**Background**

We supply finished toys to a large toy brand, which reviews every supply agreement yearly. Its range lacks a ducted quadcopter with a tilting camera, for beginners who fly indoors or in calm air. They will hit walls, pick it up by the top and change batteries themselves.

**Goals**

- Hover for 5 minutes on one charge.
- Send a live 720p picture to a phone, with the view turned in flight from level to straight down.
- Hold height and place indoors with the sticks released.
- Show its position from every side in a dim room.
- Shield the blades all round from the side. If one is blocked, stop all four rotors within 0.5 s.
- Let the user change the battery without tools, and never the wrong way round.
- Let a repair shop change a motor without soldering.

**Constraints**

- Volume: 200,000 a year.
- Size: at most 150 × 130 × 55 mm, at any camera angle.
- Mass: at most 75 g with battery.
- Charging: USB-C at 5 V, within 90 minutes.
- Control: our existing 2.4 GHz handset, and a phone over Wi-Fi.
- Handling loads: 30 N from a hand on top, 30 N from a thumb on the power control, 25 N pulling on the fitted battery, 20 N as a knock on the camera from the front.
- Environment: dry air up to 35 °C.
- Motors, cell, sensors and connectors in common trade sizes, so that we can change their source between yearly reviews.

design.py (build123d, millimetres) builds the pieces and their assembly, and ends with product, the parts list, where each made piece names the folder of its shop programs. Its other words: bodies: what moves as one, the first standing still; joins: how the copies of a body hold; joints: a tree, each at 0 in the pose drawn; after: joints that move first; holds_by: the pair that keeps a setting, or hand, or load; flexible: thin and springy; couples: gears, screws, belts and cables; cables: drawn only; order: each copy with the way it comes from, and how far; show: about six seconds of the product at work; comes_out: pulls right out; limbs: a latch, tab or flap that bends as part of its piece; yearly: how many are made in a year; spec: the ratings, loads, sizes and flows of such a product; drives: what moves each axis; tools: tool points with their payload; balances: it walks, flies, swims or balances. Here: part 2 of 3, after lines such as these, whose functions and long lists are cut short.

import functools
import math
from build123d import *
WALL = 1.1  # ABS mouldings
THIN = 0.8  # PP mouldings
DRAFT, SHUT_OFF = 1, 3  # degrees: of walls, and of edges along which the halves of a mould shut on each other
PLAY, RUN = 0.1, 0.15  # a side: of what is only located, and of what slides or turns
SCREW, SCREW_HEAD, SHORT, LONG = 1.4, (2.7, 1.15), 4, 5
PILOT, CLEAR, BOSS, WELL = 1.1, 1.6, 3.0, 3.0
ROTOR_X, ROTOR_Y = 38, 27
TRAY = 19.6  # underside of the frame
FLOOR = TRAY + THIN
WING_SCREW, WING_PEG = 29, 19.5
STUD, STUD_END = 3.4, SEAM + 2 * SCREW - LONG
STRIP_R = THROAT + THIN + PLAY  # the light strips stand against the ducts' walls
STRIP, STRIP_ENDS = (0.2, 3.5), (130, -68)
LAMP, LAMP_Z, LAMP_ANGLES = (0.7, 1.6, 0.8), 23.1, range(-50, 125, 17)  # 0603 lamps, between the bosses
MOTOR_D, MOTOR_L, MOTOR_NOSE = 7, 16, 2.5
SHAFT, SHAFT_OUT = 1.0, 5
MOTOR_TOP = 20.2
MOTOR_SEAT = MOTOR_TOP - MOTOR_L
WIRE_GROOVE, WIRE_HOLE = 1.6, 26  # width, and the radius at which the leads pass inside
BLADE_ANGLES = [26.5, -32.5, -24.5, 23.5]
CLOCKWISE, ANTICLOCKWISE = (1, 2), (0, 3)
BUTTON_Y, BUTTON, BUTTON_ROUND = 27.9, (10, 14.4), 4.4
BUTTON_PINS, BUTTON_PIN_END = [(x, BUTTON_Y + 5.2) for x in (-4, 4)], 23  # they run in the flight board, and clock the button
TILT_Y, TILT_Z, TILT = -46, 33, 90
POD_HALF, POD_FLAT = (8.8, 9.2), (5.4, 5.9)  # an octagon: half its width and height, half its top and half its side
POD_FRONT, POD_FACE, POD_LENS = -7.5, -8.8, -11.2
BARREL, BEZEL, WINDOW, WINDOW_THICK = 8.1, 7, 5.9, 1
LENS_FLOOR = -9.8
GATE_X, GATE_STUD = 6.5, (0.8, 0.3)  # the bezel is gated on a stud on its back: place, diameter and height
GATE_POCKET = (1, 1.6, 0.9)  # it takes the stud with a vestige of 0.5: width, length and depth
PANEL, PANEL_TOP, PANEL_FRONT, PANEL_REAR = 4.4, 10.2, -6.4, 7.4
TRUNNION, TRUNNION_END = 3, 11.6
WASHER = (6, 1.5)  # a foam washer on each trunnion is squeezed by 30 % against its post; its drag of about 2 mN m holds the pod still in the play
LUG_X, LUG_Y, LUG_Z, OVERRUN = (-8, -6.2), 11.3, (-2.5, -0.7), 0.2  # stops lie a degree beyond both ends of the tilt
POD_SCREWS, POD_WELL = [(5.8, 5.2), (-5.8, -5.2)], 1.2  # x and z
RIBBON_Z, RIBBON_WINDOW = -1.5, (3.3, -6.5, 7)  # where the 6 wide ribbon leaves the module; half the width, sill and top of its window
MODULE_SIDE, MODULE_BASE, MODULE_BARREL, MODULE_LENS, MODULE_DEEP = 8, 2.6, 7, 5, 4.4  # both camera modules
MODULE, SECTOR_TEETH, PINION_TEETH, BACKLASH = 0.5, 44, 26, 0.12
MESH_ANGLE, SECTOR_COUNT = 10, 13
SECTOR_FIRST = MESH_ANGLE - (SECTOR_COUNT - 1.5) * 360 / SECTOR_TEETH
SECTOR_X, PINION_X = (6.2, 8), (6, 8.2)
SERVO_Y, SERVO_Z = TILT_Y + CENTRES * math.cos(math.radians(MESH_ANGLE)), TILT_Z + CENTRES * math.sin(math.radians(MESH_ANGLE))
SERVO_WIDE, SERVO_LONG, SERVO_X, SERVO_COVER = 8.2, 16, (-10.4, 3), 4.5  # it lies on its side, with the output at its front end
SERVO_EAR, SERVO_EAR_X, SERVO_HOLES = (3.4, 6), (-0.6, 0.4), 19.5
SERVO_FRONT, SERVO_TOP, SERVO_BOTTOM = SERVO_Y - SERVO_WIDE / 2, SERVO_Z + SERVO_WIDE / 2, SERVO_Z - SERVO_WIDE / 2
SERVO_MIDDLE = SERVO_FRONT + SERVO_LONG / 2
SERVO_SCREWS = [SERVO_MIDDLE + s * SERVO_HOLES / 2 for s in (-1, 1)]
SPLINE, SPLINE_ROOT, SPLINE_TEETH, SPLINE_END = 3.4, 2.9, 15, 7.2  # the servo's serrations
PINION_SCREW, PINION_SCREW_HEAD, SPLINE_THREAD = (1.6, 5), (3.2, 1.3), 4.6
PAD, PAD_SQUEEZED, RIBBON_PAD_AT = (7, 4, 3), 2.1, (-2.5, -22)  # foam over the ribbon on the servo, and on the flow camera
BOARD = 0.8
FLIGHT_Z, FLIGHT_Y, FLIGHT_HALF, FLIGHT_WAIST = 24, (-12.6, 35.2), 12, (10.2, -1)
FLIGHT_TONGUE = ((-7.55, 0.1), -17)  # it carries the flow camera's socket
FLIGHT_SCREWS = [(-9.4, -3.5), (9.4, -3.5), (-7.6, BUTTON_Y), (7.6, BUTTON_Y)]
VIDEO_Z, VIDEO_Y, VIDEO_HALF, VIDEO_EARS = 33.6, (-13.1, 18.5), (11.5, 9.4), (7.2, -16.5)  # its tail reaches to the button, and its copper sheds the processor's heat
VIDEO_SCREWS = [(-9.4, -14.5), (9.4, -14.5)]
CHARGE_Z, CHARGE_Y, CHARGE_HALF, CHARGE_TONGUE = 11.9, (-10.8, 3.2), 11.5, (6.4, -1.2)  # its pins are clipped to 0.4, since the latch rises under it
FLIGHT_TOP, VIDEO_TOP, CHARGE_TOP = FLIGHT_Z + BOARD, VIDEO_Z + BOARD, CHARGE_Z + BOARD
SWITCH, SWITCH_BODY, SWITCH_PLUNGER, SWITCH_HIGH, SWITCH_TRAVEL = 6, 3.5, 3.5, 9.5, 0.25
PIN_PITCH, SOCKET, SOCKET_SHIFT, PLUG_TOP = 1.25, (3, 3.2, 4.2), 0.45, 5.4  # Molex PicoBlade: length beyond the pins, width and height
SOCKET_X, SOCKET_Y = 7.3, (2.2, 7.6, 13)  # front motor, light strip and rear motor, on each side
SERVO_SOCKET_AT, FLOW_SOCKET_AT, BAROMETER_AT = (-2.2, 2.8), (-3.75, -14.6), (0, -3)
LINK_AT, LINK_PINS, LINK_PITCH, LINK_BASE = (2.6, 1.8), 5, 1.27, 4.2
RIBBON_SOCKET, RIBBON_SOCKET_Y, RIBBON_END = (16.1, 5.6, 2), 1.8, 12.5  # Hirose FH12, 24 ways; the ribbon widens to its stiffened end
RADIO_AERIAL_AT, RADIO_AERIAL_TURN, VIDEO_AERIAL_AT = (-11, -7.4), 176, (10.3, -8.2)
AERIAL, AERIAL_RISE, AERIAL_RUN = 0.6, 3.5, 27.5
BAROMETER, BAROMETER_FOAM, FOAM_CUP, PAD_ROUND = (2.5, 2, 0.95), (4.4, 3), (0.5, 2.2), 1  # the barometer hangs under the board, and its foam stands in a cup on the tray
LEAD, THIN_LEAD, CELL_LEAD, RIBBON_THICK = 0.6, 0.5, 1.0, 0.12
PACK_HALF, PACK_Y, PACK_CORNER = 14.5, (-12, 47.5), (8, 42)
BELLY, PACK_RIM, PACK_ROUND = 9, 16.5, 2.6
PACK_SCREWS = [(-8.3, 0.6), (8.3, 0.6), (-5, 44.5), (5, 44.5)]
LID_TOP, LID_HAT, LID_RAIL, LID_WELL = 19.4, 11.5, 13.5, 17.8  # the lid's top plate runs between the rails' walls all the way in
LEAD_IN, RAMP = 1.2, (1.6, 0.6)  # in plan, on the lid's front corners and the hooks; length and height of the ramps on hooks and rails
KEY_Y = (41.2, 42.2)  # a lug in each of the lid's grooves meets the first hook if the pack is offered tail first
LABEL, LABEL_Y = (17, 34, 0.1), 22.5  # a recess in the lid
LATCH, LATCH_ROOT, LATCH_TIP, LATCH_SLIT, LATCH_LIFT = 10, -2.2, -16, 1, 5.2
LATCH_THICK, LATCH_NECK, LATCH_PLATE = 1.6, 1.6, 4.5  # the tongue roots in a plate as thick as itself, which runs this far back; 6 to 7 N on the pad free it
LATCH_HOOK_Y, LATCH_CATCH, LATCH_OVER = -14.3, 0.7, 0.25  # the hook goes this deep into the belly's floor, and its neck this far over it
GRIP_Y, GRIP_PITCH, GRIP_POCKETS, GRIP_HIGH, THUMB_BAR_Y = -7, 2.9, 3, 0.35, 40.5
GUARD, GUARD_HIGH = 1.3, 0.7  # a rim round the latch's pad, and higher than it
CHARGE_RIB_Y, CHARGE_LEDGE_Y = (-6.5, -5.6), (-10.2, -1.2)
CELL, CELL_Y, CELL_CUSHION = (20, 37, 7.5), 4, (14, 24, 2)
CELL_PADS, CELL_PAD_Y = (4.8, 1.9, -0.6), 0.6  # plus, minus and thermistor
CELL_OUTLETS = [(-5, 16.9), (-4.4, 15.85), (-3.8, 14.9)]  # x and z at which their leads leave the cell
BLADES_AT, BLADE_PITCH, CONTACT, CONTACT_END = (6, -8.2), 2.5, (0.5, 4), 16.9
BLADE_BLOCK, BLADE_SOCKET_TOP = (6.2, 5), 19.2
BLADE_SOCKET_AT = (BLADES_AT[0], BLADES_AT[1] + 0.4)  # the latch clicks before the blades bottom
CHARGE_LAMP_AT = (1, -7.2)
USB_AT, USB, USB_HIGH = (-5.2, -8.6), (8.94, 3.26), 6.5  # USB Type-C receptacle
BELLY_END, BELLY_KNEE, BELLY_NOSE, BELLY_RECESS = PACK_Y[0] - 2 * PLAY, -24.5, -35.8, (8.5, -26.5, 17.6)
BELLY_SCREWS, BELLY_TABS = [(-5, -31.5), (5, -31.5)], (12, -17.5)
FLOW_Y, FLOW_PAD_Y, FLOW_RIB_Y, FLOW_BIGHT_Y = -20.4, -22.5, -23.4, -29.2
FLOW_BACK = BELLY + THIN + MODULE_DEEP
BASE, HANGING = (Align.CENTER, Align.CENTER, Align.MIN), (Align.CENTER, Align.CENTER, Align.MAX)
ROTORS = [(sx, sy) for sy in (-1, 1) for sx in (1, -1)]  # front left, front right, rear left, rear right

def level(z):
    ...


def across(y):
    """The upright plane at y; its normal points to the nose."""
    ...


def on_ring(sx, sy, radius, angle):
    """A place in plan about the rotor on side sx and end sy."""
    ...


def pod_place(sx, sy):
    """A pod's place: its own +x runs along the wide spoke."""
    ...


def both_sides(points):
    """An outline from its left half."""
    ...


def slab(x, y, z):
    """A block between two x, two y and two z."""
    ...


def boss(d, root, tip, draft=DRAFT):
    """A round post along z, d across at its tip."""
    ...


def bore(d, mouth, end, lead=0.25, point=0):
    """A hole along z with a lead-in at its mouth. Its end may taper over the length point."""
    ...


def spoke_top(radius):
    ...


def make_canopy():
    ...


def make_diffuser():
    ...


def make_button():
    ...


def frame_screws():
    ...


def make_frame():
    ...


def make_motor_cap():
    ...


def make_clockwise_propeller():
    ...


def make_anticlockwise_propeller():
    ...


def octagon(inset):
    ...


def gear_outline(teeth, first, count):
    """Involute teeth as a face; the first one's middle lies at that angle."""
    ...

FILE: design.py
def panel_body(end):
    """The raised panel on the pod, from the seam to one of its ends."""
    with BuildPart() as panel:
        with BuildSketch(across(0)):
            Polygon(both_sides([(PANEL + 0.4, POD_HALF[1] - 0.6), (PANEL - 0.1, PANEL_TOP)]), align=None)
        extrude(amount=abs(end), dir=(0, end, 0), taper=0.6)
    return panel.part


def corner_bosses(d, deep):
    """What fills two corners of the pod round its screws, from the seam."""
    with BuildPart() as bosses:
        with BuildSketch(across(0)):
            for x, z in POD_SCREWS:
                with Locations((x + math.copysign(5 - d / 2, x), z + math.copysign(5 - d / 2, z))):
                    RectangleRounded(10, 10, d / 2)
        extrude(amount=abs(deep), dir=(0, deep, 0), taper=-0.5)
    return bosses.part


@functools.cache
def make_camera_front():
    with BuildPart() as shell:
        with BuildSketch(across(0)):
            Polygon(octagon(0), align=None)
        with BuildSketch(across(POD_FRONT)):
            Polygon(octagon(0.1), align=None)
        with BuildSketch(across(POD_FACE)):
            Polygon(both_sides([(3.5, -8.35), (8.35, -3.5), (8.35, 3.5), (3.5, 8.35)]), align=None)
        loft(ruled=True)
        with BuildSketch():
            Polygon([(0, POD_LENS), (BARREL - 0.15, POD_LENS), (BARREL, POD_LENS + 0.3), (BARREL + 0.1, POD_FACE), (0, POD_FACE)], align=None)
        revolve(axis=Axis.Y)
        add(panel_body(PANEL_FRONT))
        with BuildPart(mode=Mode.SUBTRACT):
            with BuildSketch(across(0)):
                Polygon(octagon(WALL), align=None)
            with BuildSketch(across(POD_FRONT + 0.5)):
                Polygon(octagon(WALL + 0.1), align=None)
            with BuildSketch(across(LENS_FLOOR + WALL)):
                Polygon(both_sides([(2.9, -6.9), (6.9, -2.9), (6.9, 2.9), (2.9, 6.9)]), align=None)
            loft(ruled=True)
            add(corner_bosses(BOSS, POD_LENS), mode=Mode.SUBTRACT)
            with BuildSketch(across(-4)):  # ribs that flank the module
                with GridLocations(MODULE_SIDE + WALL + 3 * PLAY, 0, 2, 1):
                    Rectangle(WALL, 5)
            extrude(amount=6, taper=-0.5, mode=Mode.SUBTRACT)
            with BuildSketch(across(LENS_FLOOR + GATE_POCKET[2] + WALL)):  # the floor steps in behind the stud's pocket
                with Locations((GATE_X, 0)):
                    Rectangle(GATE_POCKET[0] + 2 * WALL, GATE_POCKET[1] + 2 * WALL)
            extrude(amount=WALL, taper=-DRAFT, mode=Mode.SUBTRACT)
        with BuildSketch(across(LENS_FLOOR)):
            with Locations((GATE_X, 0)):
                Rectangle(*GATE_POCKET[:2])
        extrude(amount=-GATE_POCKET[2], mode=Mode.SUBTRACT)
        with Locations(Plane.XZ):
            add([bore(2 * (BEZEL + PLAY), -POD_LENS, -LENS_FLOOR, 0.15), bore(MODULE_LENS + 2 * PLAY, -LENS_FLOOR - WALL, -LENS_FLOOR)], mode=Mode.SUBTRACT)
            with Locations(POD_SCREWS):
                add(bore(PILOT, 0, 6), mode=Mode.SUBTRACT)
        Cylinder(TRUNNION / 2 + PLAY, 2 * TRUNNION_END, rotation=(0, 90, 0), mode=Mode.SUBTRACT)
    return shell.part


@functools.cache
def rear_body(inset):
    """The pod's rear: square above the axis, round below it."""
    back = POD_HALF[1] - 0.05 - 1.05 * inset
    with BuildPart() as body:
        with BuildSketch(across(0)):
            Polygon(octagon(inset), align=None)
        extrude(amount=POD_HALF[1] + 1, dir=(0, 1, 0), taper=0.7)
        with BuildSketch(Plane.YZ) as profile:
            Rectangle(back, POD_HALF[1] + 1 - inset, align=(Align.MIN, Align.MIN))
            chamfer(profile.vertices().group_by(Axis.Y)[-1].sort_by(Axis.X)[-1], 2.2 - 0.6 * inset)
            Circle(back)
        extrude(amount=POD_HALF[0] + 1, both=True, mode=Mode.INTERSECT)
    return body.part


@functools.cache
def make_camera_rear():
    half, sill, top = RIBBON_WINDOW
    with BuildPart() as shell:
        add([rear_body(0), panel_body(PANEL_REAR)])
        with BuildSketch(Plane.YZ.offset(SECTOR_X[0])):
            add(gear_outline(SECTOR_TEETH, SECTOR_FIRST, SECTOR_COUNT))
        extrude(amount=SECTOR_X[1] - SECTOR_X[0], dir=(1, 0, 0))
        add(slab(LUG_X, (POD_HALF[1] - 1, LUG_Y), LUG_Z))
        with BuildPart(mode=Mode.SUBTRACT):
            add(rear_body(WALL))
            add(corner_bosses(WELL + 1.8, POD_HALF[1]), mode=Mode.SUBTRACT)
        for s in (1, -1):
            with BuildPart() as trunnion:
                with BuildSketch(Plane.YZ.offset(s * (POD_HALF[0] - WALL))):
                    Circle(TRUNNION / 2)
                extrude(amount=s * (TRUNNION_END - POD_HALF[0] + WALL))
                chamfer(trunnion.edges().filter_by(GeomType.CIRCLE).sort_by(Axis.X)[-(s > 0)], 0.3)
        with Locations([Plane.XZ * Pos(at) for at in POD_SCREWS]):
            add([boss(WELL, -POD_HALF[1] - 0.5, -POD_WELL, 0.5), bore(CLEAR, -POD_WELL, 0, 0.1)], mode=Mode.SUBTRACT)
        with BuildSketch(across(0)):  # the ribbon sweeps this window as the pod tilts
            with Locations((0, (sill + top) / 2)):
                RectangleRounded(2 * half, top - sill, 0.3)
        extrude(amount=-POD_HALF[1], mode=Mode.SUBTRACT)
    return shell.part


@functools.cache
def make_bezel():
    with BuildPart() as bezel:
        with BuildSketch():
            Circle(BEZEL)
            Circle(WINDOW + RUN, mode=Mode.SUBTRACT)
        extrude(amount=LENS_FLOOR - POD_LENS - PLAY)
        chamfer(bezel.edges().group_by(Axis.Z)[-1], 0.15)
        with Locations((GATE_X, 0)):
            Cylinder(GATE_STUD[0] / 2, GATE_STUD[1], align=HANGING)
    return bezel.part


@functools.cache
def make_lens_window():  # a flat cover; the lens is in the camera module
    with BuildPart() as window:
        Cylinder(WINDOW, WINDOW_THICK, align=BASE)
    return window.part


def spline_outline(more):
    with BuildSketch() as outline:
        Polygon([Vector((SPLINE_ROOT if k % 2 else SPLINE) / 2 + more, 0).rotate(Axis.Z, 180 * k / SPLINE_TEETH) for k in range(2 * SPLINE_TEETH)], align=None)
    return outline.sketch


@functools.cache
def make_pinion():  # its own z is the drone's x
    with BuildPart() as pinion:
        with BuildSketch(level(PINION_X[0])):
            add(gear_outline(PINION_TEETH, MESH_ANGLE + 180, PINION_TEETH))
        extrude(amount=PINION_X[1] - PINION_X[0], dir=(0, 0, 1))
        add(boss(SPLINE + 2, PINION_X[0], SERVO_COVER + 0.3))
        with BuildSketch(level(SPLINE_END)):
            add(spline_outline(PLAY / 2))
        extrude(amount=SERVO_COVER - SPLINE_END, mode=Mode.SUBTRACT)
        add([bore(1.8, PINION_X[1], SPLINE_END, 0.1), bore(SPLINE_ROOT, SERVO_COVER + 0.3, SERVO_COVER + 0.8, 0.4)], mode=Mode.SUBTRACT)
    return pinion.part


# ---------------------------------------------------------------- battery pack and belly

def pack_plan(half, front, rear, lead_in=0):
    """The pack's outline, with its rear corners cut off, and its front ones by lead_in."""
    inset = PACK_Y[1] - rear
    corner = PACK_CORNER[1] - 1.3 * inset + (PACK_HALF - half) * 0.85
    return both_sides([*[(half - lead_in, front)] * bool(lead_in), (half, front + lead_in), (half, corner), (PACK_CORNER[0] - 0.4 * inset, rear)])


@functools.cache
def tub_body(inset):
    with BuildPart() as tub:
        with BuildSketch(level(PACK_RIM)):
            Polygon(pack_plan(PACK_HALF - inset, PACK_Y[0] + inset, PACK_Y[1] - inset), align=None)
        extrude(amount=PACK_RIM - BELLY - inset, taper=DRAFT)
        mirror(about=level(PACK_RIM), mode=Mode.REPLACE)
        fillet(tub.edges().group_by(Axis.Z)[0].sort_by(Axis.Y)[1:], PACK_ROUND - inset)
    return tub.part


def latch_gap(low, high, less=0):
    """The gap for the latch between two heights, as seen from the front. It widens toward the rim."""
    return both_sides([(LATCH / 2 + LATCH_SLIT - less + (z - BELLY) * math.tan(math.radians(SHUT_OFF)), z) for z in (low, high)])


@functools.cache
def make_pack_case():
    floor, gap, front = BELLY + THIN, LATCH / 2 + LATCH_SLIT, PACK_Y[0]
    with BuildPart() as room:
        add(tub_body(THIN))
        for s in (1, -1):  # ledges for the charge board, and ribs that keep it from sliding sideways
            add(slab(sorted((s * (CHARGE_HALF + PLAY), s * PACK_HALF)), CHARGE_RIB_Y, (BELLY, CHARGE_TOP)), mode=Mode.SUBTRACT)
            add(slab(sorted((s * (CHARGE_HALF - 0.8), s * (CHARGE_HALF + PLAY))), CHARGE_LEDGE_Y, (BELLY, CHARGE_Z)), mode=Mode.SUBTRACT)
        with BuildSketch(level(floor + 3)):  # ribs round the cell
            with Locations((0, CELL_Y + CELL[1] / 2)):
                with GridLocations(CELL[0] + 4.4, CELL[1] / 2, 2, 2):
                    Rectangle(4, THIN)
            with Locations([(x, CELL_Y - 1.2 if y < CELL_Y else CELL_Y + CELL[1] + 1.2) for x, y in PACK_SCREWS]):
                Rectangle(THIN, 2)
        extrude(amount=3, dir=(0, 0, -1), taper=-DRAFT, mode=Mode.SUBTRACT)
    with BuildPart() as case:
        add(tub_body(0))
        add(room.part, mode=Mode.SUBTRACT)
        with BuildSketch(level(floor - 0.1)):  # the plate that the latch roots in
            with Locations((0, LATCH_ROOT - 0.5)):
                Rectangle(2 * (CHARGE_HALF + PLAY), LATCH_PLATE + 0.5, align=(Align.CENTER, Align.MIN))
        extrude(amount=LATCH_THICK - THIN + 0.1, taper=20)
        with Locations(PACK_SCREWS):
            add(boss(BOSS, floor - 0.1, LID_WELL - THIN))
            add(bore(PILOT, LID_WELL - THIN, LID_WELL - SHORT - 0.7), mode=Mode.SUBTRACT)

        # The latch: a tongue in the floor, with a hook, and a pad that lies sunk in a rim
        with BuildSketch(across(LATCH_ROOT)):
            Polygon(latch_gap(BELLY - 1, PACK_RIM + 1), align=None)
        extrude(amount=LATCH_ROOT - LATCH_TIP, mode=Mode.SUBTRACT)
        back, neck, foot = BELLY + LATCH_THICK, floor + LATCH_OVER, floor - LATCH_CATCH
        with BuildSketch(Plane.YZ):
            Polygon([(LATCH_ROOT, BELLY), (LATCH_ROOT, back), (front + 1.5, back), (front + 0.7, neck + LATCH_NECK), (LATCH_TIP, neck + LATCH_NECK),
                     (LATCH_TIP, neck + 0.4), (LATCH_HOOK_Y - 0.4, foot), (LATCH_HOOK_Y, foot), (LATCH_HOOK_Y, neck), (front + 0.1, neck), (front + 0.1, BELLY)], align=None)
        extrude(amount=LATCH / 2, both=True)
        with BuildSketch(level(BELLY)):
            with Locations((0, GRIP_Y)):
                RectangleRounded(LATCH - 0.4, GRIP_POCKETS * GRIP_PITCH + 0.8, 1)
                with GridLocations(0, GRIP_PITCH, 1, GRIP_POCKETS):
                    RectangleRounded(LATCH - 2, GRIP_PITCH - 0.8, 0.6, mode=Mode.SUBTRACT)
            with Locations((0, THUMB_BAR_Y)):  # a bar for the thumb that pulls the pack out
                SlotOverall(12, 1.2)
        extrude(amount=-GRIP_HIGH)
        with BuildSketch(level(BELLY)):
            with Locations((0, LATCH_ROOT + LATCH_SLIT + GUARD)):
                RectangleRounded(2 * (gap + PLAY + GUARD), 20, 1.5 + GUARD, align=(Align.CENTER, Align.MAX))
            with Locations((0, LATCH_ROOT + LATCH_SLIT)):
                RectangleRounded(2 * (gap + PLAY), 20, 1.5, align=(Align.CENTER, Align.MAX), mode=Mode.SUBTRACT)
            with Locations((0, front + THIN / 2)):
                Rectangle(2 * PACK_HALF, 20, align=(Align.CENTER, Align.MAX), mode=Mode.SUBTRACT)
        extrude(amount=-GUARD_HIGH)
    return case.part


@functools.cache
def make_pack_lid():
    brim, roof = PACK_RIM + THIN, LID_TOP - THIN
    with BuildPart() as lid:
        for half, lead_in, low, high in ((PACK_HALF, 0, PACK_RIM, brim), (LID_HAT, LEAD_IN, brim, roof), (LID_RAIL, LEAD_IN, roof, LID_TOP)):
            with BuildSketch(level(low)):
                Polygon(pack_plan(half, *PACK_Y, lead_in), align=None)
            extrude(amount=high - low)
        add(slab((-LID_RAIL, LID_RAIL), KEY_Y, (brim, roof)))
        with BuildPart(mode=Mode.SUBTRACT):
            with BuildSketch(level(PACK_RIM)):
                Polygon(pack_plan(LID_HAT - THIN, PACK_Y[0] + THIN, PACK_Y[1] - THIN, LEAD_IN - 0.4), align=None)
            extrude(amount=roof - PACK_RIM)
            with Locations(PACK_SCREWS):
                add(boss(WELL + 2 * THIN, LID_TOP, LID_WELL - THIN), mode=Mode.SUBTRACT)
        with BuildSketch(across(PACK_Y[0] + THIN)):  # the tab that shuts the case above the latch
            Polygon(latch_gap(PACK_RIM - 3, PACK_RIM, PLAY), align=None)
        extrude(amount=THIN, dir=(0, -1, 0))
        with BuildSketch(level(CHARGE_TOP + PLAY)):  # ribs that hold the charge board on its ledges when a plug is pulled
            with Locations(both_sides([(LID_HAT - THIN / 2 + PLAY, sum(CHARGE_LEDGE_Y) / 2)])):
                Rectangle(THIN, CHARGE_LEDGE_Y[1] - CHARGE_LEDGE_Y[0])
        extrude(amount=PACK_RIM - CHARGE_TOP - PLAY, taper=-0.6)
        with Locations(PACK_SCREWS):
            add([boss(WELL, LID_TOP + 0.1, LID_WELL), bore(CLEAR, LID_WELL, PACK_RIM, 0.1)], mode=Mode.SUBTRACT)
        with BuildSketch(level(PACK_RIM)):
            with Locations(USB_AT):
                SlotOverall(USB[0] + 0.4, USB[1] + 0.4)
            with Locations(CHARGE_LAMP_AT):
                Circle(0.6)
            with Locations((BLADE_SOCKET_AT[0], BLADE_SOCKET_AT[1] + BLADE_BLOCK[1] / 2 + 0.4)):
                Rectangle(6.6, 8, align=(Align.CENTER, Align.MAX))
        extrude(amount=4, mode=Mode.SUBTRACT)
        with BuildSketch(level(LID_TOP)):
            with Locations((0, LABEL_Y)):
                RectangleRounded(*LABEL[:2], 1)
        extrude(amount=-LABEL[2], mode=Mode.SUBTRACT)
    return lid.part


@functools.cache
def belly_body(inset):
    half, floor = PACK_HALF - inset, BELLY + inset
    recess, step, high = BELLY_RECESS
    with BuildPart() as body:
        with BuildSketch(across(BELLY_END + inset)) as section:
            Polygon(both_sides([(half - 0.15, floor), (half + 0.03, TRAY)]), align=None)
            fillet(section.vertices().group_by(Axis.Y)[0], PACK_ROUND - inset)
        extrude(amount=30)
        with BuildSketch(Plane.YZ) as profile:
            Polygon([(0, BELLY - 1), (0, TRAY), (BELLY_NOSE + inset, TRAY), (BELLY_NOSE + inset, high + 0.5 * inset), (BELLY_KNEE + 0.9 + 1.6 * inset, BELLY - 1)], align=None)
        extrude(amount=PACK_HALF + 1, both=True, mode=Mode.INTERSECT)
        with BuildSketch(level(high + inset)) as pocket:
            with Locations((0, step + inset)):
                Rectangle(2 * (recess + inset), 15, align=(Align.CENTER, Align.MAX))
            fillet(pocket.vertices().group_by(Axis.Y)[-1], 1.5 + inset)
        extrude(amount=10, dir=(0, 0, -1), taper=-4, mode=Mode.SUBTRACT)
    return body.part


@functools.cache
def make_belly_cover():
    floor = BELLY + THIN
    with BuildPart() as room:
        add(belly_body(THIN))
        with Locations(BELLY_SCREWS):
            add(boss(BOSS + 0.4, BELLY_RECESS[2], TRAY), mode=Mode.SUBTRACT)
        with BuildSketch(level(floor + MODULE_DEEP - 0.5)):  # ribs beside the downward camera
            with Locations((0, FLOW_Y)):
                with GridLocations(MODULE_SIDE + THIN + 2 * RUN, 0, 2, 1):
                    Rectangle(THIN, 5)
        extrude(amount=5, dir=(0, 0, -1), taper=-0.5, mode=Mode.SUBTRACT)
        with BuildSketch(level(TRAY)):
            with Locations((PACK_HALF - 1.2, BELLY_TABS[1]), (1.2 - PACK_HALF, BELLY_TABS[1])):
                Rectangle(4.6, THIN)
        extrude(amount=10, dir=(0, 0, -1), taper=-0.5, mode=Mode.SUBTRACT)
    with BuildPart() as cover:
        add(belly_body(0))
        add(room.part, mode=Mode.SUBTRACT)
        for s in (1, -1):
            with BuildPart() as tab:
                with BuildSketch(level(TRAY)):
                    with Locations((s * BELLY_TABS[0], BELLY_TABS[1])):
                        Rectangle(2, THIN)
                extrude(amount=1.5)
                chamfer(tab.edges().group_by(Axis.Z)[-1], 0.2)
        with Locations(BELLY_SCREWS):
            add(bore(CLEAR, BELLY_RECESS[2], TRAY, 0.1), mode=Mode.SUBTRACT)
        with Locations((0, FLOW_Y)):
            add(bore(MODULE_LENS + 2 * RUN, floor, BELLY, 0.15), mode=Mode.SUBTRACT)
        add(slab((-LATCH / 2 - 0.3, LATCH / 2 + 0.3), (LATCH_TIP - 0.4, LATCH_HOOK_Y + PLAY), (BELLY - 1, floor + 1)), mode=Mode.SUBTRACT)  # the latch's catch
    return cover.part


def foam(size):
    with BuildPart() as pad:
        with BuildSketch():
            RectangleRounded(size[0], size[1], PAD_ROUND)
        extrude(amount=size[2])
    return pad.part


@functools.cache
def make_cell_cushion():  # the lid squeezes it by 35 %, and it gives as the cell swells
    return foam(CELL_CUSHION)


@functools.cache
def make_foam_pad():
    return foam(PAD)


# ---------------------------------------------------------------- boards

def bare_board(outline, holes=()):
    with BuildPart() as board:
        with BuildSketch() as plan:
            Polygon(outline, align=None)
            fillet(plan.vertices(), 0.8)
            if holes:
                with Locations(holes):
                    Circle(CLEAR / 2, mode=Mode.SUBTRACT)
        extrude(amount=BOARD)
    return board.part


@functools.cache
def make_flight_board():
    (half, step), ((right, left), tip), (front, rear) = FLIGHT_WAIST, FLIGHT_TONGUE, FLIGHT_Y
    body = both_sides([(FLIGHT_HALF, front), (FLIGHT_HALF, step - 1), (half, step + 0.8), (half, rear)])
    return bare_board([*body, (right, front), (right, tip), (left, tip), (left, front)], FLIGHT_SCREWS + BUTTON_PINS)


@functools.cache
def make_video_board():
    (ear, tip), (front, rear) = VIDEO_EARS, VIDEO_Y
    return bare_board(both_sides([(ear, front), (ear, tip), (VIDEO_HALF[0], tip), (VIDEO_HALF[0], -4), (VIDEO_HALF[1], rear)]), VIDEO_SCREWS)


@functools.cache
def make_charge_board():
    half, step = CHARGE_TONGUE
    return bare_board(both_sides([(CHARGE_HALF, CHARGE_Y[0]), (CHARGE_HALF, step), (half, step), (half, CHARGE_Y[1])]))


@functools.cache
def make_barometer_foam():  # open cells and no adhesive: the barometer presses it into its cup, and breathes through it
    with BuildPart() as plug:
        Cylinder(BAROMETER_FOAM[0] / 2, BAROMETER_FOAM[1], align=BASE)
    return plug.part


def pan_screw(d, length, head, point):
    with BuildPart() as screw:
        with BuildSketch(Plane.XZ) as outline:
            Polygon([(0, -length), (point[0] / 2, -length), (d / 2, point[1] - length), (d / 2, 0), (head[0] / 2, 0), (head[0] / 2, head[1]), (0, head[1])], align=None)
            fillet(outline.vertices().group_by(Axis.Y)[-1].sort_by(Axis.X)[-1], 0.55)
        revolve(axis=Axis.Z)
        with BuildSketch(level(head[1])):
            Rectangle(1.4, 0.35)
            Rectangle(0.35, 1.4)
        extrude(amount=-0.6, mode=Mode.SUBTRACT)
    return screw.part


@functools.cache
def make_short_screw():
    return pan_screw(SCREW, SHORT, SCREW_HEAD, (0.3, 1.1))


@functools.cache
def make_long_screw():
    return pan_screw(SCREW, LONG, SCREW_HEAD, (0.3, 1.1))


@functools.cache
def make_pinion_screw():
    return pan_screw(*PINION_SCREW, PINION_SCREW_HEAD, (1.2, 0.2))


@functools.cache
def make_motor_can():
    with BuildPart() as can:
        Cylinder(MOTOR_D / 2, MOTOR_L, align=HANGING)
        fillet(can.edges().group_by(Axis.Z)[-1], 0.4)
        Cylinder(MOTOR_NOSE / 2, 0.5, align=BASE)
        with Locations((0, 0, -MOTOR_L)):
            Cylinder(MOTOR_D / 2 - 0.5, 0.4, align=BASE, mode=Mode.SUBTRACT)  # the brush plate is dished; its rim stands on the pod's ledge
        with Locations((0, 0, 0.5)):
            Hole(SHAFT / 2 + 0.03, MOTOR_L - 1.5)
    return can.part


@functools.cache
def make_motor_shaft():
    with BuildPart() as shaft:
        with Locations((0, 0, SHAFT_OUT)):
            Cylinder(SHAFT / 2, SHAFT_OUT + MOTOR_L - 3, align=HANGING)
        chamfer(shaft.edges().group_by(Axis.Z)[-1], 0.1)
    return shaft.part


@functools.cache
def make_servo_case():  # about its output shaft, its own z along the drone's x
    middle = (SERVO_MIDDLE - SERVO_Y, 0)
    with BuildPart() as case:
        with BuildSketch(level(SERVO_X[0])):
            with Locations(middle):
                RectangleRounded(SERVO_LONG, SERVO_WIDE, 0.5)
        extrude(amount=SERVO_X[1] - SERVO_X[0])
        with BuildSketch(level(SERVO_EAR_X[0])):
            with Locations(middle):
                RectangleRounded(SERVO_LONG + 2 * SERVO_EAR[0], SERVO_EAR[1], 2)
                with GridLocations(SERVO_HOLES, 0, 2, 1):
                    Circle(CLEAR / 2, mode=Mode.SUBTRACT)
        extrude(amount=SERVO_EAR_X[1] - SERVO_EAR_X[0])
        with BuildSketch(level(SERVO_X[1])):
            Circle(SERVO_WIDE / 2 - 0.2)
            with Locations((SERVO_WIDE / 2, 0)):
                Circle(2)
        extrude(amount=SERVO_COVER - SERVO_X[1])
        with Locations((0, 0, SERVO_COVER)):
            Hole(SPLINE / 2 + 0.03, 3.05)
    return case.part


@functools.cache
def make_servo_output():
    with BuildPart() as output:
        with Locations((0, 0, SERVO_COVER + 0.25)):
            Cylinder(SPLINE / 2, 3.25, align=HANGING)
        with BuildSketch(level(SPLINE_END)):
            add(spline_outline(0))
        extrude(amount=SERVO_COVER - SPLINE_END)
        with Locations((0, 0, SPLINE_END)):
            Hole(PINION_SCREW[0] / 2, SPLINE_THREAD)
    return output.part


@functools.cache
def make_friction_washer():
    with BuildPart() as washer:
        Cylinder(WASHER[0] / 2, WASHER[1], align=BASE)
        Hole(TRUNNION / 2)
    return washer.part


@functools.cache
def make_camera_module():  # it looks along its own z
    with BuildPart() as module:
        with Locations((0, 0, MODULE_BASE - MODULE_DEEP)):
            Box(MODULE_SIDE, MODULE_SIDE, MODULE_BASE, align=HANGING)
        Cylinder(MODULE_BARREL / 2, MODULE_DEEP - MODULE_BASE, align=HANGING)
        Cylinder(MODULE_LENS / 2, 0.9, align=BASE)
        with Locations((0, 0, 0.9)):
            Cone(0.8, 1.6, 0.5, align=HANGING, mode=Mode.SUBTRACT)
    return module.part


@functools.cache
def make_light_strip():
    """The left strip: it runs round both ducts and turns about between them."""
    end, turn = STRIP_ENDS
    waist = (ROTOR_X + ROTOR_Y / math.tan(math.radians(-turn)), 0)
    with BuildPart() as strip:
        with BuildSketch(level(FLOOR)):
            with BuildLine():
                for radius in (STRIP_R, STRIP_R + STRIP[0]):
                    ThreePointArc(on_ring(1, 1, radius, end), on_ring(1, 1, radius, 0), on_ring(1, 1, radius, turn))
                    RadiusArc(on_ring(1, 1, radius, turn), on_ring(1, -1, radius, turn), radius - math.dist(waist, (ROTOR_X, ROTOR_Y)))
                    ThreePointArc(on_ring(1, -1, radius, turn), on_ring(1, -1, radius, 0), on_ring(1, -1, radius, end))
                for sy in (1, -1):
                    Line(on_ring(1, sy, STRIP_R, end), on_ring(1, sy, STRIP_R + STRIP[0], end))
            make_face()
        extrude(amount=STRIP[1], dir=(0, 0, 1))
        with Locations([Location((*on_ring(1, sy, STRIP_R + STRIP[0] + 0.25, angle), LAMP_Z), sy * angle) for sy in (1, -1) for angle in LAMP_ANGLES]):
            Box(*LAMP)
    return strip.part


@functools.cache
def make_switch_body():
    with BuildPart() as body:
        Box(SWITCH, SWITCH, SWITCH_BODY, align=BASE)
        with GridLocations(SWITCH + 1.4, 4.5, 2, 2):
            Box(1.6, 0.7, 0.3, align=BASE)
        with Locations((0, 0, SWITCH_BODY)):
            Hole(SWITCH_PLUNGER / 2 + 0.05, 0.8 + SWITCH_TRAVEL)
    return body.part


@functools.cache
def make_switch_plunger():
    with BuildPart() as plunger:
        with Locations((0, 0, SWITCH_HIGH)):
            Cylinder(SWITCH_PLUNGER / 2, SWITCH_HIGH - SWITCH_BODY + 0.8, align=HANGING)
        chamfer(plunger.edges().group_by(Axis.Z)[-1], 0.15)
    return plunger.part


def plug_plan(ways, more=0):
    """A plug's section with its key, about the row of pins."""
    with BuildSketch() as plan:
        with Locations((0, SOCKET_SHIFT - 0.1)):
            Rectangle(PIN_PITCH * (ways - 1) + SOCKET[0] - 1 + more, SOCKET[1] - 1.1 + more)
            with Locations((0, SOCKET[1] / 2 - 0.4)):
                Rectangle(1, 1)
    return plan.sketch


def socket_body(ways):
    with BuildPart() as socket:
        with Locations((0, SOCKET_SHIFT)):
            Box(PIN_PITCH * (ways - 1) + SOCKET[0], SOCKET[1], SOCKET[2], align=BASE)
        with BuildSketch(level(1.2)):
            add(plug_plan(ways))
        extrude(amount=SOCKET[2], mode=Mode.SUBTRACT)
    return socket.part


def plug_body(ways):
    with BuildPart() as plug:
        with BuildSketch(level(1.2)):
            add(plug_plan(ways, 0.02))  # its friction lock
        extrude(amount=SOCKET[2] - 1.2)
        with Locations((0, SOCKET_SHIFT - 0.1, PLUG_TOP)):
            Box(PIN_PITCH * (ways - 1) + SOCKET[0], SOCKET[1] - 0.8, PLUG_TOP - SOCKET[2], align=HANGING)
    return plug.part


@functools.cache
def make_two_way_socket():
    return socket_body(2)


@functools.cache
def make_two_way_plug():
    return plug_body(2)


@functools.cache
def make_servo_socket():
    return socket_body(3)


@functools.cache
def make_servo_plug():
    return plug_body(3)


@functools.cache
def make_flow_socket():
    return socket_body(4)


@functools.cache
def make_flow_plug():
    return plug_body(4)


@functools.cache
def make_link_header():
    with BuildPart() as header:
        Box(LINK_PINS * LINK_PITCH, 2.1, LINK_BASE, align=BASE)
        with GridLocations(LINK_PITCH, 0, LINK_PINS, 1):
            Box(0.4, 0.4, LINK_BASE + 3, align=BASE)
    return header.part


@functools.cache
def make_link_socket():
    with BuildPart() as socket:
        Box(LINK_PINS * LINK_PITCH + 0.3, 2.2, VIDEO_Z - FLIGHT_TOP - LINK_BASE, align=HANGING)
        with Locations((0, 0, -1)):
            with GridLocations(LINK_PITCH, 0, LINK_PINS, 1):
                Box(0.4, 0.4, VIDEO_Z - FLIGHT_TOP, align=HANGING, mode=Mode.SUBTRACT)
    return socket.part


@functools.cache
def make_ribbon_socket():
    with BuildPart() as socket:
        Box(*RIBBON_SOCKET, align=BASE)
        with Locations((0, -RIBBON_SOCKET[1] / 2, RIBBON_SOCKET[2] / 2)):
            Box(RIBBON_END + PLAY, 5, 0.4, mode=Mode.SUBTRACT)
    return socket.part


@functools.cache
def make_barometer():
    with BuildPart() as barometer:
        Box(*BAROMETER, align=BASE)
        with Locations((BAROMETER[0] / 4, 0, BAROMETER[2])):
            Hole(0.13, 0.3)
    return barometer.part


@functools.cache
def make_aerial():
    with BuildPart() as aerial:
        with BuildLine(Plane.YZ):
            FilletPolyline((0, 0), (0, AERIAL_RISE), (AERIAL_RUN, AERIAL_RISE), radius=3 * AERIAL)
        with BuildSketch():
            Circle(AERIAL / 2)
        sweep()
    return aerial.part


@functools.cache
def make_blade_header():
    with BuildPart() as header:
        Box(*BLADE_BLOCK, FLIGHT_Z - FLOOR, align=HANGING)
        with GridLocations(BLADE_PITCH, 0, 2, 1):
            Box(*CONTACT, FLIGHT_Z - CONTACT_END, align=HANGING)
    return header.part


@functools.cache
def make_blade_socket():
    with BuildPart() as socket:
        Box(*BLADE_BLOCK, BLADE_SOCKET_TOP - CHARGE_TOP, align=BASE)
        with Locations((0, -0.4, CONTACT_END - CHARGE_TOP - 0.3)):
            with GridLocations(BLADE_PITCH, 0, 2, 1):
                Box(CONTACT[0], BLADE_BLOCK[1], 3, align=BASE, mode=Mode.SUBTRACT)
    return socket.part


@functools.cache
def make_usb_socket():
    with BuildPart() as socket:
        with BuildSketch():
            SlotOverall(*USB)
        extrude(amount=USB_HIGH)
        with BuildSketch(level(USB_HIGH)):
            SlotOverall(8.34, 2.56)
        extrude(amount=-6.2, mode=Mode.SUBTRACT)
        Box(6.69, 0.7, USB_HIGH - 1.3, align=BASE)
    return socket.part


@functools.cache
def make_cell():
    with BuildPart() as cell:
        Box(*CELL, align=BASE)
        fillet(cell.edges().filter_by(Axis.Y), 1.5)
    return cell.part


# ---------------------------------------------------------------- leads

def lead(colour, corners, d=LEAD, body="airframe"):
    """A wire along corners, which it rounds at a little over three diameters."""
    corners = [Vector(corner) for corner in corners]
    ways = [(b - a).normalized() for a, b in zip(corners, corners[1:])]
    through = [(corners[0], ways[0])]
    for corner, into, out in zip(corners[1:], ways, ways[1:]):
        reach = 3.1 * d * math.tan(math.radians(into.get_angle(out)) / 2)
        through += [(corner - into * reach, into), (corner + out * reach, out)]
    through.append((corners[-1], ways[-1]))
    return {"d": d, "finish": f"{colour} plastic", "through": [[body, [round(v, 2) for v in at], [round(v, 3) for v in way]] for at, way in through]}


def into_plug(sx, y, z):
    """The last corners of a lead that rises beside the flight board and hooks into its plug."""
    side, top = sx * (FLIGHT_WAIST[0] + 0.9), FLIGHT_TOP + PLUG_TOP
    return [(side, y, z), (side, y, top + 2.1), (sx * SOCKET_X, y, top + 2.1), (sx * SOCKET_X, y, top)]


def motor_lead(sx, sy, s, colour):
    """From the brush plate up the pod's slot, under the wide spoke and through the wing."""
    pod, apart, mitre = pod_place(sx, sy), s * LEAD / 2, s * LEAD / 3
    far = WIRE_HOLE + 0.5 + sx * sy * mitre
    rows = [(0.5, MOTOR_SEAT + 0.4), (1.6, MOTOR_SEAT - 0.85), (4.3, MOTOR_SEAT - 0.85), (4.3, spoke_top(4.3) - 1.5), (far, spoke_top(far) - 2.5)]
    corners = [(pod * Pos(radius, apart, z)).position for radius, z in rows]
    last = corners[-1]
    return lead(colour, [*corners, (sx * (WING_PEG - 2) - mitre, last.Y, last.Z), *into_plug(sx, SOCKET_Y[1 + sy] - s * sx * PIN_PITCH / 2, last.Z)])


def strip_lead(sx, s, colour):
    y = 2.55 + 0.3 * s
    start = ROTOR_X + STRIP_R - ROTOR_Y * math.tan(math.radians(-STRIP_ENDS[1] / 2))
    corners = [(sx * start, 0.6 * s, LAMP_Z), (sx * ROTOR_X, 0.6 * s, LAMP_Z), (sx * (WING_SCREW + 3), y, LAMP_Z), (sx * (WING_PEG - 2), y, LAMP_Z)]
    return lead(colour, [*corners, *into_plug(sx, SOCKET_Y[1] + s * PIN_PITCH / 2, LAMP_Z)], THIN_LEAD)


def servo_lead(k, colour):
    """From the servo's rear end, close under the video board."""
    x, y = SERVO_SOCKET_AT[0] + k * PIN_PITCH, SERVO_SOCKET_AT[1]
    out, z = -6 + 0.6 * k, VIDEO_Z - 0.7
    return lead(colour, [(out, SERVO_FRONT + SERVO_LONG, z), (out, VIDEO_Y[0] + 3, z), (x, -3, z), (x, y, z), (x, y, FLIGHT_TOP + PLUG_TOP)], THIN_LEAD)


def flow_lead(k, colour):
    """Up through the tray, and in a bight under the servo that lets the belly cover come 18 off."""
    out, x, y = -3.5 + 0.6 * k, FLOW_SOCKET_AT[0] + (k - 1.5) * PIN_PITCH, FLOW_SOCKET_AT[1]
    low, high, top, rise = FLOOR + 2, FLIGHT_TOP + 2, FLIGHT_TOP + PLUG_TOP, y - 3.2
    rows = [(out, FLOW_Y + 1, FLOW_BACK), (out, FLOW_Y + 1, low), (x, FLOW_BIGHT_Y, low), (x, FLOW_BIGHT_Y, high), (x, rise, high), (x, rise, top + 1.6), (x, y, top + 1.6), (x, y, top)]
    return lead(colour, rows, THIN_LEAD)


def ribbon():
    """It runs in one plane. From the module to the pad on the servo it is free for 27.5, and bends no tighter than radius 8 at any tilt."""
    back, top, mouth = TILT_Y + LENS_FLOOR + WALL + MODULE_DEEP, SERVO_TOP + RIBBON_THICK / 2, RIBBON_SOCKET_Y - RIBBON_SOCKET[1] / 2
    on_pod = [(y, TILT_Z + RIBBON_Z) for y in (back, back + 1.2)]
    fixed = [(SERVO_FRONT + 1, top + 0.7), (RIBBON_PAD_AT[1] - PAD[1] / 2, top), (SERVO_FRONT + SERVO_LONG, top), *[(y, VIDEO_TOP + RIBBON_SOCKET[2] / 2) for y in (mouth - 2, mouth + 2)]]
    return {"d": RIBBON_THICK, "finish": "black plastic", "through": [[body, [0, round(y, 2), round(z, 2)], REAR] for body, rows in (("camera", on_pod), ("airframe", fixed)) for y, z in rows]}


def cell_lead(x, outlet, colour, d):
    """Long enough to be soldered, from the board's underside, with the board lying beside the cell."""
    out, z = outlet
    return lead(colour, [(out, CELL_Y, z), (out, CELL_PAD_Y, z), (x, CELL_PAD_Y, z), (x, CELL_PAD_Y, CHARGE_TOP)], d, "pack")


def copies(name, *numbers):
    return [f"{name}-{number}" for number in numbers]


if __name__ == "__main__":
    pod, servo = Pos(0, TILT_Y, TILT_Z), Pos(0, SERVO_Y, SERVO_Z) * Plane.YZ.location
    forward, upside_down = Rot(90, 0, 0), Rot(180, 0, 0)
    motors = [pod_place(*rotor) * Pos(0, 0, MOTOR_TOP) for rotor in ROTORS]
    blades = [Location((sx * ROTOR_X, sy * ROTOR_Y), angle) for (sx, sy), angle in zip(ROTORS, BLADE_ANGLES)]
    sockets = [Location((sx * SOCKET_X, y, FLIGHT_TOP), -90 * sx) for sx in (1, -1) for y in SOCKET_Y]
    flow_socket, cell_y = Location((*FLOW_SOCKET_AT, FLIGHT_TOP), 180), CELL_Y + CELL[1] / 2
    assembly = Compound(children=[
        Location() * make_frame(),  # Frame-1
        Location() * make_canopy(),  # Canopy-1
        *[Rot(0, 0, turn) * make_diffuser() for turn in (0, 180)],  # Diffuser
        *[Rot(0, 0, turn) * make_light_strip() for turn in (0, 180)],  # Light strip
        *[Pos(x, y, STUD_END) * upside_down * make_long_screw() for x, y in frame_screws()],  # Frame screw
        *[motor * make_motor_can() for motor in motors],  # Motor can
        *[motor * make_motor_shaft() for motor in motors],  # Motor shaft
        *[pod_place(*rotor) * make_motor_cap() for rotor in ROTORS],  # Motor cap
        *[blades[k] * make_clockwise_propeller() for k in CLOCKWISE],  # Clockwise propeller
        *[blades[k] * make_anticlockwise_propeller() for k in ANTICLOCKWISE],  # Anticlockwise propeller
        pod * make_camera_front(),  # Camera front-1
        pod * make_camera_rear(),  # Camera rear-1
        pod * Pos(0, LENS_FLOOR, 0) * forward * make_bezel(),  # Bezel-1
        pod * Pos(0, LENS_FLOOR, 0) * forward * make_lens_window(),  # Lens window-1
        pod * Pos(0, LENS_FLOOR + WALL, 0) * forward * make_camera_module(),  # Camera module-1
        *[pod * Pos(x, POD_WELL, z) * Rot(-90, 0, 0) * make_short_screw() for x, z in POD_SCREWS],  # Camera screw
        *[pod * Pos(s * POD_HALF[0], 0, 0) * Rot(0, 90 * s, 0) * make_friction_washer() for s in (1, -1)],  # Friction washer
        servo * make_servo_case(),  # Servo case-1
        servo * make_servo_output(),  # Servo output-1
        *[Pos(SERVO_EAR_X[0], y, SERVO_Z) * Rot(0, -90, 0) * make_short_screw() for y in SERVO_SCREWS],  # Servo screw
        servo * make_pinion(),  # Pinion-1
        servo * Pos(0, 0, PINION_X[1]) * make_pinion_screw(),  # Pinion screw-1
        Pos(*RIBBON_PAD_AT, SERVO_TOP) * make_foam_pad(),  # Foam pad-1
        Pos(0, 0, FLIGHT_Z) * make_flight_board(),  # Flight board-1
        Pos(0, 0, VIDEO_Z) * make_video_board(),  # Video board-1
        *[Pos(x, y, z) * make_short_screw() for places, z in ((FLIGHT_SCREWS, FLIGHT_TOP), (VIDEO_SCREWS, VIDEO_TOP)) for x, y in places],  # Board screw
        Pos(0, BUTTON_Y, FLIGHT_TOP) * make_switch_body(),  # Switch body-1
        Pos(0, BUTTON_Y, FLIGHT_TOP) * make_switch_plunger(),  # Switch plunger-1
        Location() * make_button(),  # Button-1
        *[place * make_two_way_socket() for place in sockets],  # Two-way socket
        *[place * make_two_way_plug() for place in sockets],  # Two-way plug
        Pos(*SERVO_SOCKET_AT, FLIGHT_TOP) * make_servo_socket(),  # Servo socket-1
        Pos(*SERVO_SOCKET_AT, FLIGHT_TOP) * make_servo_plug(),  # Servo plug-1
        flow_socket * make_flow_socket(),  # Flow socket-1
        flow_socket * make_flow_plug(),  # Flow plug-1
        Location((*LINK_AT, FLIGHT_TOP), 90) * make_link_header(),  # Link header-1
        Location((*LINK_AT, VIDEO_Z), 90) * make_link_socket(),  # Link socket-1
        Pos(0, RIBBON_SOCKET_Y, VIDEO_TOP) * make_ribbon_socket(),  # Ribbon socket-1
        Location((*RADIO_AERIAL_AT, FLIGHT_TOP), RADIO_AERIAL_TURN) * make_aerial(),  # Aerial-1
        Location((*VIDEO_AERIAL_AT, VIDEO_TOP), 180) * make_aerial(),  # Aerial-2
        Pos(*BAROMETER_AT, FLIGHT_Z) * upside_down * make_barometer(),  # Barometer-1
        Pos(*BAROMETER_AT, FLOOR + FOAM_CUP[0]) * make_barometer_foam(),  # Barometer foam-1
        Pos(*BLADES_AT, FLIGHT_Z) * make_blade_header(),  # Blade header-1
        Location() * make_belly_cover(),  # Belly cover-1
        Pos(0, FLOW_Y, BELLY + THIN) * upside_down * make_camera_module(),  # Flow camera-1
        Pos(0, FLOW_PAD_Y, FLOW_BACK) * make_foam_pad(),  # Foam pad-2
        *[Pos(x, y, BELLY_RECESS[2]) * upside_down * make_long_screw() for x, y in BELLY_SCREWS],  # Belly screw
        Location() * make_pack_case(),  # Pack case-1
        Location() * make_pack_lid(),  # Pack lid-1
        Pos(0, cell_y, BELLY + THIN) * make_cell(),  # Cell-1
        Pos(0, cell_y, BELLY + THIN + CELL[2]) * make_cell_cushion(),  # Cell cushion-1
        Pos(0, 0, CHARGE_Z) * make_charge_board(),  # Charge board-1
        Pos(*BLADE_SOCKET_AT, CHARGE_TOP) * make_blade_socket(),  # Blade socket-1
        Pos(*USB_AT, CHARGE_TOP) * make_usb_socket(),  # USB socket-1
        *[Pos(x, y, LID_WELL) * make_short_screw() for x, y in PACK_SCREWS],  # Pack screw
    ])

SHELL, DARK = "#c9bcae plastic", "#40372f plastic"
MOTOR = "coreless motor 7 x 16, shaft 1, 3.7 V, 19000 rpm/V, 0.72 ohm, 2 A"
SERVO = "micro servo 2 g, plastic gears, 180 deg, 3.7 V, 0.009 N m, spline 3.4 with 15 teeth"
TACT = "tactile switch 6 x 6 x 9.5, surface mount, 3.5 N"
SPINS = ["front left rotor", "front right rotor", "rear left rotor", "rear right rotor"]
PROPELLERS = ["Anticlockwise propeller-1", "Clockwise propeller-1", "Clockwise propeller-2", "Anticlockwise propeller-2"]
FOUR, SIX = range(1, 5), range(1, 7)
UP, DOWN, FRONT, REAR, LEFT, RIGHT = [0, 0, 1], [0, 0, -1], [0, -1, 0], [0, 1, 0], [1, 0, 0], [-1, 0, 0]


def put(names, way, travel):
    return {"put": names, "from": way, "travel": travel}


def fly(turns, **more):
    """Each rotor at so many turns, the way that it lifts."""
    return {**{spin: 360 * turns * (-1 if k in CLOCKWISE else 1) for k, spin in enumerate(SPINS)}, **more}


product = {
    "name": "Max camera quadcopter",
    "yearly": 200000,
    "pieces": {
        "Frame": {"folder": "frame", "material": "PP", "finish": SHELL},
        "Canopy": {"folder": "canopy", "material": "PP", "finish": SHELL},
        "Diffuser": {"folder": "diffuser", "material": "PP", "finish": "#3aa0f0 translucent plastic"},  # colourless, and blue only while its strip is lit
        "Motor cap": {"folder": "motor_cap", "material": "PP", "finish": SHELL},
        "Clockwise propeller": {"folder": "clockwise_propeller", "material": "PP", "finish": DARK},
        "Anticlockwise propeller": {"folder": "anticlockwise_propeller", "material": "PP", "finish": DARK},
        "Button": {"folder": "button", "material": "ABS", "finish": "black plastic"},
        "Camera front": {"folder": "camera_front", "material": "ABS", "finish": DARK},
        "Camera rear": {"folder": "camera_rear", "material": "ABS", "finish": DARK},
        "Bezel": {"folder": "bezel", "material": "ABS", "finish": "chrome"},
        "Lens window": {"folder": "lens_window", "material": "PC", "finish": "clear plastic"},
        "Pinion": {"folder": "pinion", "material": "acetal (POM)", "finish": "black plastic"},
        "Belly cover": {"folder": "belly_cover", "material": "PP", "finish": SHELL},
        "Pack case": {"folder": "pack_case", "material": "PP", "finish": SHELL},
        "Pack lid": {"folder": "pack_lid", "material": "PP", "finish": SHELL},
        "Cell cushion": {"folder": "cell_cushion", "material": "foam", "finish": "white foam"},
        "Foam pad": {"folder": "foam_pad", "material": "foam", "finish": "black foam"},
        "Barometer foam": {"folder": "barometer_foam", "material": "foam", "finish": "black foam"},
        "Flight board": {"folder": "flight_board", "material": "FR4", "finish": "green"},
        "Video board": {"folder": "video_board", "material": "FR4", "finish": "green"},
        "Charge board": {"folder": "charge_board", "material": "FR4", "finish": "green"},
        "Motor can": {"bought": MOTOR, "material": "steel, nickel plated", "finish": "nickel", "grams": 2.5},
        "Motor shaft": {"bought": MOTOR, "material": "stainless steel", "finish": "steel", "grams": 0.15},
        "Servo case": {"bought": SERVO, "material": "PC", "finish": "black plastic", "grams": 1.9},
        "Servo output": {"bought": SERVO, "material": "acetal", "finish": "white plastic", "grams": 0.1,
                         "threads": [{"male": False, "d": PINION_SCREW[0], "pitch": 0.35, "from": [0, 0, SPLINE_END], "to": [0, 0, SPLINE_END - SPLINE_THREAD]}]},
        "Camera module": {"bought": "camera module OV3660, 8 x 8, 720p JPEG, 8-bit DVP, 2.8 V and 1.5 V, with 24-way ribbon 0.5 pitch", "material": "LCP and glass",
                          "finish": "black plastic", "grams": 0.35},
        "Flow camera": {"bought": "optical flow camera module 8 x 8, 3 V, I2C, with four leads", "material": "LCP and glass", "finish": "black plastic", "grams": 0.35},
        "Friction washer": {"bought": "foam washer 3 x 6 x 1.5, self-adhesive", "material": "foam", "finish": "black foam", "grams": 0.01},
        "Light strip": {"bought": "flexible LED strip 3.5 wide, 22 blue lamps with resistors, 3.7 V 0.3 W", "material": "polyimide", "finish": "#2a8cff plastic", "grams": 0.35,
                        "flexible": True},
        "Cell": {"bought": "lithium polymer pouch cell 752035, 3.7 V, 450 mAh, 25 C, with 10 A protection and thermistor", "material": "aluminium foil", "finish": "aluminium",
                 "grams": 11.3},
        "Switch body": {"bought": TACT, "material": "pa6", "finish": "black plastic", "grams": 0.25},
        "Switch plunger": {"bought": TACT, "material": "pom", "finish": "grey plastic", "grams": 0.09},
        "Two-way socket": {"bought": "PicoBlade header, 2 ways, 1.25 pitch, 2 A", "material": "PA66", "finish": "white plastic", "grams": 0.04},
        "Two-way plug": {"bought": "PicoBlade plug, 2 ways, 1.25 pitch, 2 A", "material": "PA66", "finish": "white plastic", "grams": 0.03},
        "Servo socket": {"bought": "PicoBlade header, 3 ways, 1.25 pitch, 2 A", "material": "PA66", "finish": "white plastic", "grams": 0.06},
        "Servo plug": {"bought": "PicoBlade plug, 3 ways, 1.25 pitch, 2 A", "material": "PA66", "finish": "white plastic", "grams": 0.04},
        "Flow socket": {"bought": "PicoBlade header, 4 ways, 1.25 pitch", "material": "PA66", "finish": "white plastic", "grams": 0.08},
        "Flow plug": {"bought": "PicoBlade plug, 4 ways, 1.25 pitch", "material": "PA66", "finish": "white plastic", "grams": 0.05},
        "Link header": {"bought": "stacking pin header 1 x 5, 1.27 pitch, 1 A", "material": "PA66 and brass", "finish": "black plastic", "grams": 0.06},
        "Link socket": {"bought": "pin socket 1 x 5, 1.27 pitch, surface mount, 1 A", "material": "PA66 and brass", "finish": "black plastic", "grams": 0.1},
        "Ribbon socket": {"bought": "FPC connector FH12, 24 ways, 0.5 pitch", "material": "LCP", "finish": "beige plastic", "grams": 0.25},
        "Blade header": {"bought": "battery blade connector, 2 poles, 2.5 pitch, 10 A", "material": "PA66 and brass", "finish": "black plastic", "grams": 0.3},
        "Blade socket": {"bought": "battery blade socket, 2 poles, 2.5 pitch, 10 A", "material": "PA66 and bronze", "finish": "black plastic", "grams": 0.35},
        "USB socket": {"bought": "USB-C receptacle, 6 pins, upright, 5 V 3 A", "material": "stainless steel", "finish": "steel", "grams": 0.4},
        "Barometer": {"bought": "BMP280 barometer, LGA 2 x 2.5", "material": "steel and laminate", "finish": "steel", "grams": 0.01},
        "Aerial": {"bought": "wire aerial 2.4 GHz, 31 long", "material": "copper wire in pvc", "finish": "grey plastic", "grams": 0.03, "flexible": True},
        "Frame screw": {"bought": "TAPPING 1.4x5"},
        "Belly screw": {"bought": "TAPPING 1.4x5"},
        "Board screw": {"bought": "TAPPING 1.4x4"},
        "Camera screw": {"bought": "TAPPING 1.4x4"},
        "Servo screw": {"bought": "TAPPING 1.4x4"},
        "Pack screw": {"bought": "TAPPING 1.4x4"},
        "Pinion screw": {"bought": "ISO7045 M1.6x5"},
    },
    "bodies": {
        "airframe": ["Frame-1"],
        **{spin: [f"Motor shaft-{k}", propeller] for k, spin, propeller in zip(FOUR, SPINS, PROPELLERS)},
        "camera": ["Camera front-1", "Camera rear-1", "Bezel-1", "Lens window-1", "Camera module-1", *copies("Camera screw", 1, 2), *copies("Friction washer", 1, 2)],
        "pinion": ["Servo output-1", "Pinion-1", "Pinion screw-1"],
        "button": ["Switch plunger-1", "Button-1"],
        "pack": ["Pack case-1", "Pack lid-1", "Cell-1", "Cell cushion-1", "Charge board-1", "Blade socket-1", "USB socket-1", *copies("Pack screw", *FOUR)],
    },
    "joins": [
        # The ribs keep their grip on a hot can, and the cap clamps it on its ledge with about 2.5 N
        *[[f"Motor can-{k}", "Frame-1", "press"] for k in FOUR],
        *[[f"Motor cap-{k}", "Frame-1", "snap"] for k in FOUR],
        # A propeller has only the grip of its three flats, so its core pin is ground to 0.01 and each lot is tried on a shaft
        *[[propeller, f"Motor shaft-{k}", "press"] for k, propeller in zip(FOUR, PROPELLERS)],
        *[[name, "Camera front-1", "glue"] for name in ("Bezel-1", "Lens window-1", "Camera module-1")],
        *[[name, "Flight board-1", "solder"] for name in [*copies("Two-way socket", *SIX), "Servo socket-1", "Flow socket-1", "Link header-1", "Blade header-1", "Switch body-1", "Aerial-1",
                                                         "Barometer-1"]],
        *[[name, "Video board-1", "solder"] for name in ("Link socket-1", "Ribbon socket-1", "Aerial-2")],
        *[[name, "Charge board-1", "solder"] for name in ("Blade socket-1", "USB socket-1")],
        # The plugs are held by their friction locks, and pull out by hand
        *[[f"Two-way plug-{k}", f"Two-way socket-{k}", "press"] for k in SIX],
        ["Servo plug-1", "Servo socket-1", "press"],
        ["Flow plug-1", "Flow socket-1", "press"],
        ["Button-1", "Switch plunger-1", "rests"],  # and its flange is captive under the canopy's collar
        # These foams are self-adhesive
        *[[name, "Camera rear-1", "glue"] for name in copies("Friction washer", 1, 2)],
        ["Foam pad-1", "Servo case-1", "glue"],
        ["Foam pad-2", "Flow camera-1", "glue"],
        ["Cell cushion-1", "Cell-1", "glue"],
    ],
    "joints": [
        *[{"name": spin, "type": "hinge", "on": "airframe", "moves": spin, "at": [sx * ROTOR_X, sy * ROTOR_Y, MOTOR_TOP], "axis": UP} for spin, (sx, sy) in zip(SPINS, ROTORS)],
        {"name": "tilt", "type": "hinge", "on": "airframe", "moves": "camera", "at": [0, TILT_Y, TILT_Z], "axis": LEFT, "range": [0, TILT]},  # level to straight down
        {"name": "servo", "type": "hinge", "on": "airframe", "moves": "pinion", "at": [SERVO_COVER, SERVO_Y, SERVO_Z], "axis": LEFT},
        {"name": "power", "type": "slide", "on": "airframe", "moves": "button", "at": [0, BUTTON_Y, FLIGHT_TOP + SWITCH_HIGH], "axis": DOWN, "range": [0, SWITCH_TRAVEL]},
        {"name": "pack", "type": "slide", "on": "airframe", "moves": "pack", "at": [0, 0, LID_TOP], "axis": REAR, "range": [0, PACK_Y[1] - PACK_Y[0]], "comes_out": True,
         "after": {"latch": LATCH_LIFT}, "holds_by": ["Pack case-1", "Belly cover-1"]},
    ],
    "limbs": [{"name": "latch", "of": "Pack case-1", "box": [[-LATCH / 2 - PLAY, LATCH_TIP - 1, BELLY - 1], [LATCH / 2 + PLAY, LATCH_ROOT - 0.5, CHARGE_Z]],
               "at": [0, LATCH_ROOT, BELLY + THIN / 2], "axis": [-1, 0, 0], "range": [0, LATCH_LIFT]}],
    "couples": [{"follows": "servo", "drive": "tilt", "ratio": -SECTOR_TEETH / PINION_TEETH, "between": ["Pinion-1", "Camera rear-1"]}],
    # A rotor hovers at 31,500 rpm with 0.64 mN m and 16 g, at a duty of 0.77. The 2 A limit sets its peak: 0.95 mN m at 38,500 rpm.
    # With the pack's 75 mohm, and 5 % lost on the spokes, full thrust is 1.5 times the weight on a fresh cell and 1.3 times at 3.7 V.
    "drives": [
        *[{"joint": spin, "by": [f"Motor can-{k}", f"Motor shaft-{k}"], "rated": 0.0007, "peak": 0.00095, "speed": 38500 * 6} for k, spin in zip(FOUR, SPINS)],
        {"joint": "tilt", "by": ["Servo case-1", "Servo output-1"], "rated": 0.005, "peak": 0.014, "speed": 300},
    ],
    "tools": [{"on": "Lens window-1", "at": [0, TILT_Y + POD_LENS, TILT_Z], "payload_kg": 0}],
    "balances": True,
    # VBAT, 3.7 V from the cell through its protection, a 10 A fuse and the blade contacts; 4.8 A in a hover, 8.7 A with all rotors at full speed:
    #   four motors, 1.4 A each in a hover: a CSD16327Q3, a 20 mohm shunt with its INA185 amplifier and a flyback diode each on the flight board; red and blue, or white and black leads under the wide spokes.
    #     The controller holds each to the 2 A of its plug, and stops all four when one stalls for 0.2 s
    #   two light strips, 80 mA each: one AO3400A; leads through the wings
    # VSW, the same 3.7 V behind an AO3401A latch, 1 A at most; it feeds all else, so the parked drone draws only leakage:
    #   tilt servo, 0.2 A, with its own driver and potentiometer: a pulse from the controller; three leads under the video board
    #   video board, 0.4 A, and 0.7 A while it sends on a low cell: through the five-way link, with its serial lines
    # 3.0 V, 60 mA, from an MCP1700 on the flight board: controller, shunt amplifiers, inertial sensor, barometer, radio, and the flow camera on I2C by four leads through the tray
    # 3.3 V, 0.45 A, from an AP2112K on the video board, behind an MT3608 that holds 3.8 V as the cell sags: processor with Wi-Fi, for about 15 JPEG frames of 720p a second
    # 2.8 V, 40 mA from an MIC5365 and 1.5 V, 60 mA from a PAM2305 step-down converter, both on the video board: the front camera, by its ribbon over the servo
    # 5 V, 0.45 A, from the pack's USB-C socket, past a USBLC6 ESD array: the TP4056 charger; the cell hangs on two leads and a thermistor lead
    # The power button closes the latch, and the controller holds it. A long press, or the watchdog if the controller hangs, opens it: the gates fall, and all drives stop.
    "cables": [
        *[motor_lead(*rotor, s, colour) for k, rotor in enumerate(ROTORS) for s, colour in zip((-1, 1), ("red", "blue") if k in CLOCKWISE else ("white", "black"))],
        *[strip_lead(sx, s, colour) for sx in (1, -1) for s, colour in ((sx, "red"), (-sx, "black"))],
        *[servo_lead(k, colour) for k, colour in ((-1, "brown"), (0, "red"), (1, "orange"))],
        *[flow_lead(k, colour) for k, colour in enumerate(("red", "black", "yellow", "white"))],
        *[cell_lead(*wire) for wire in zip(CELL_PADS, CELL_OUTLETS, ("red", "black", "white"), (CELL_LEAD, CELL_LEAD, THIN_LEAD))],
        ribbon(),
    ],
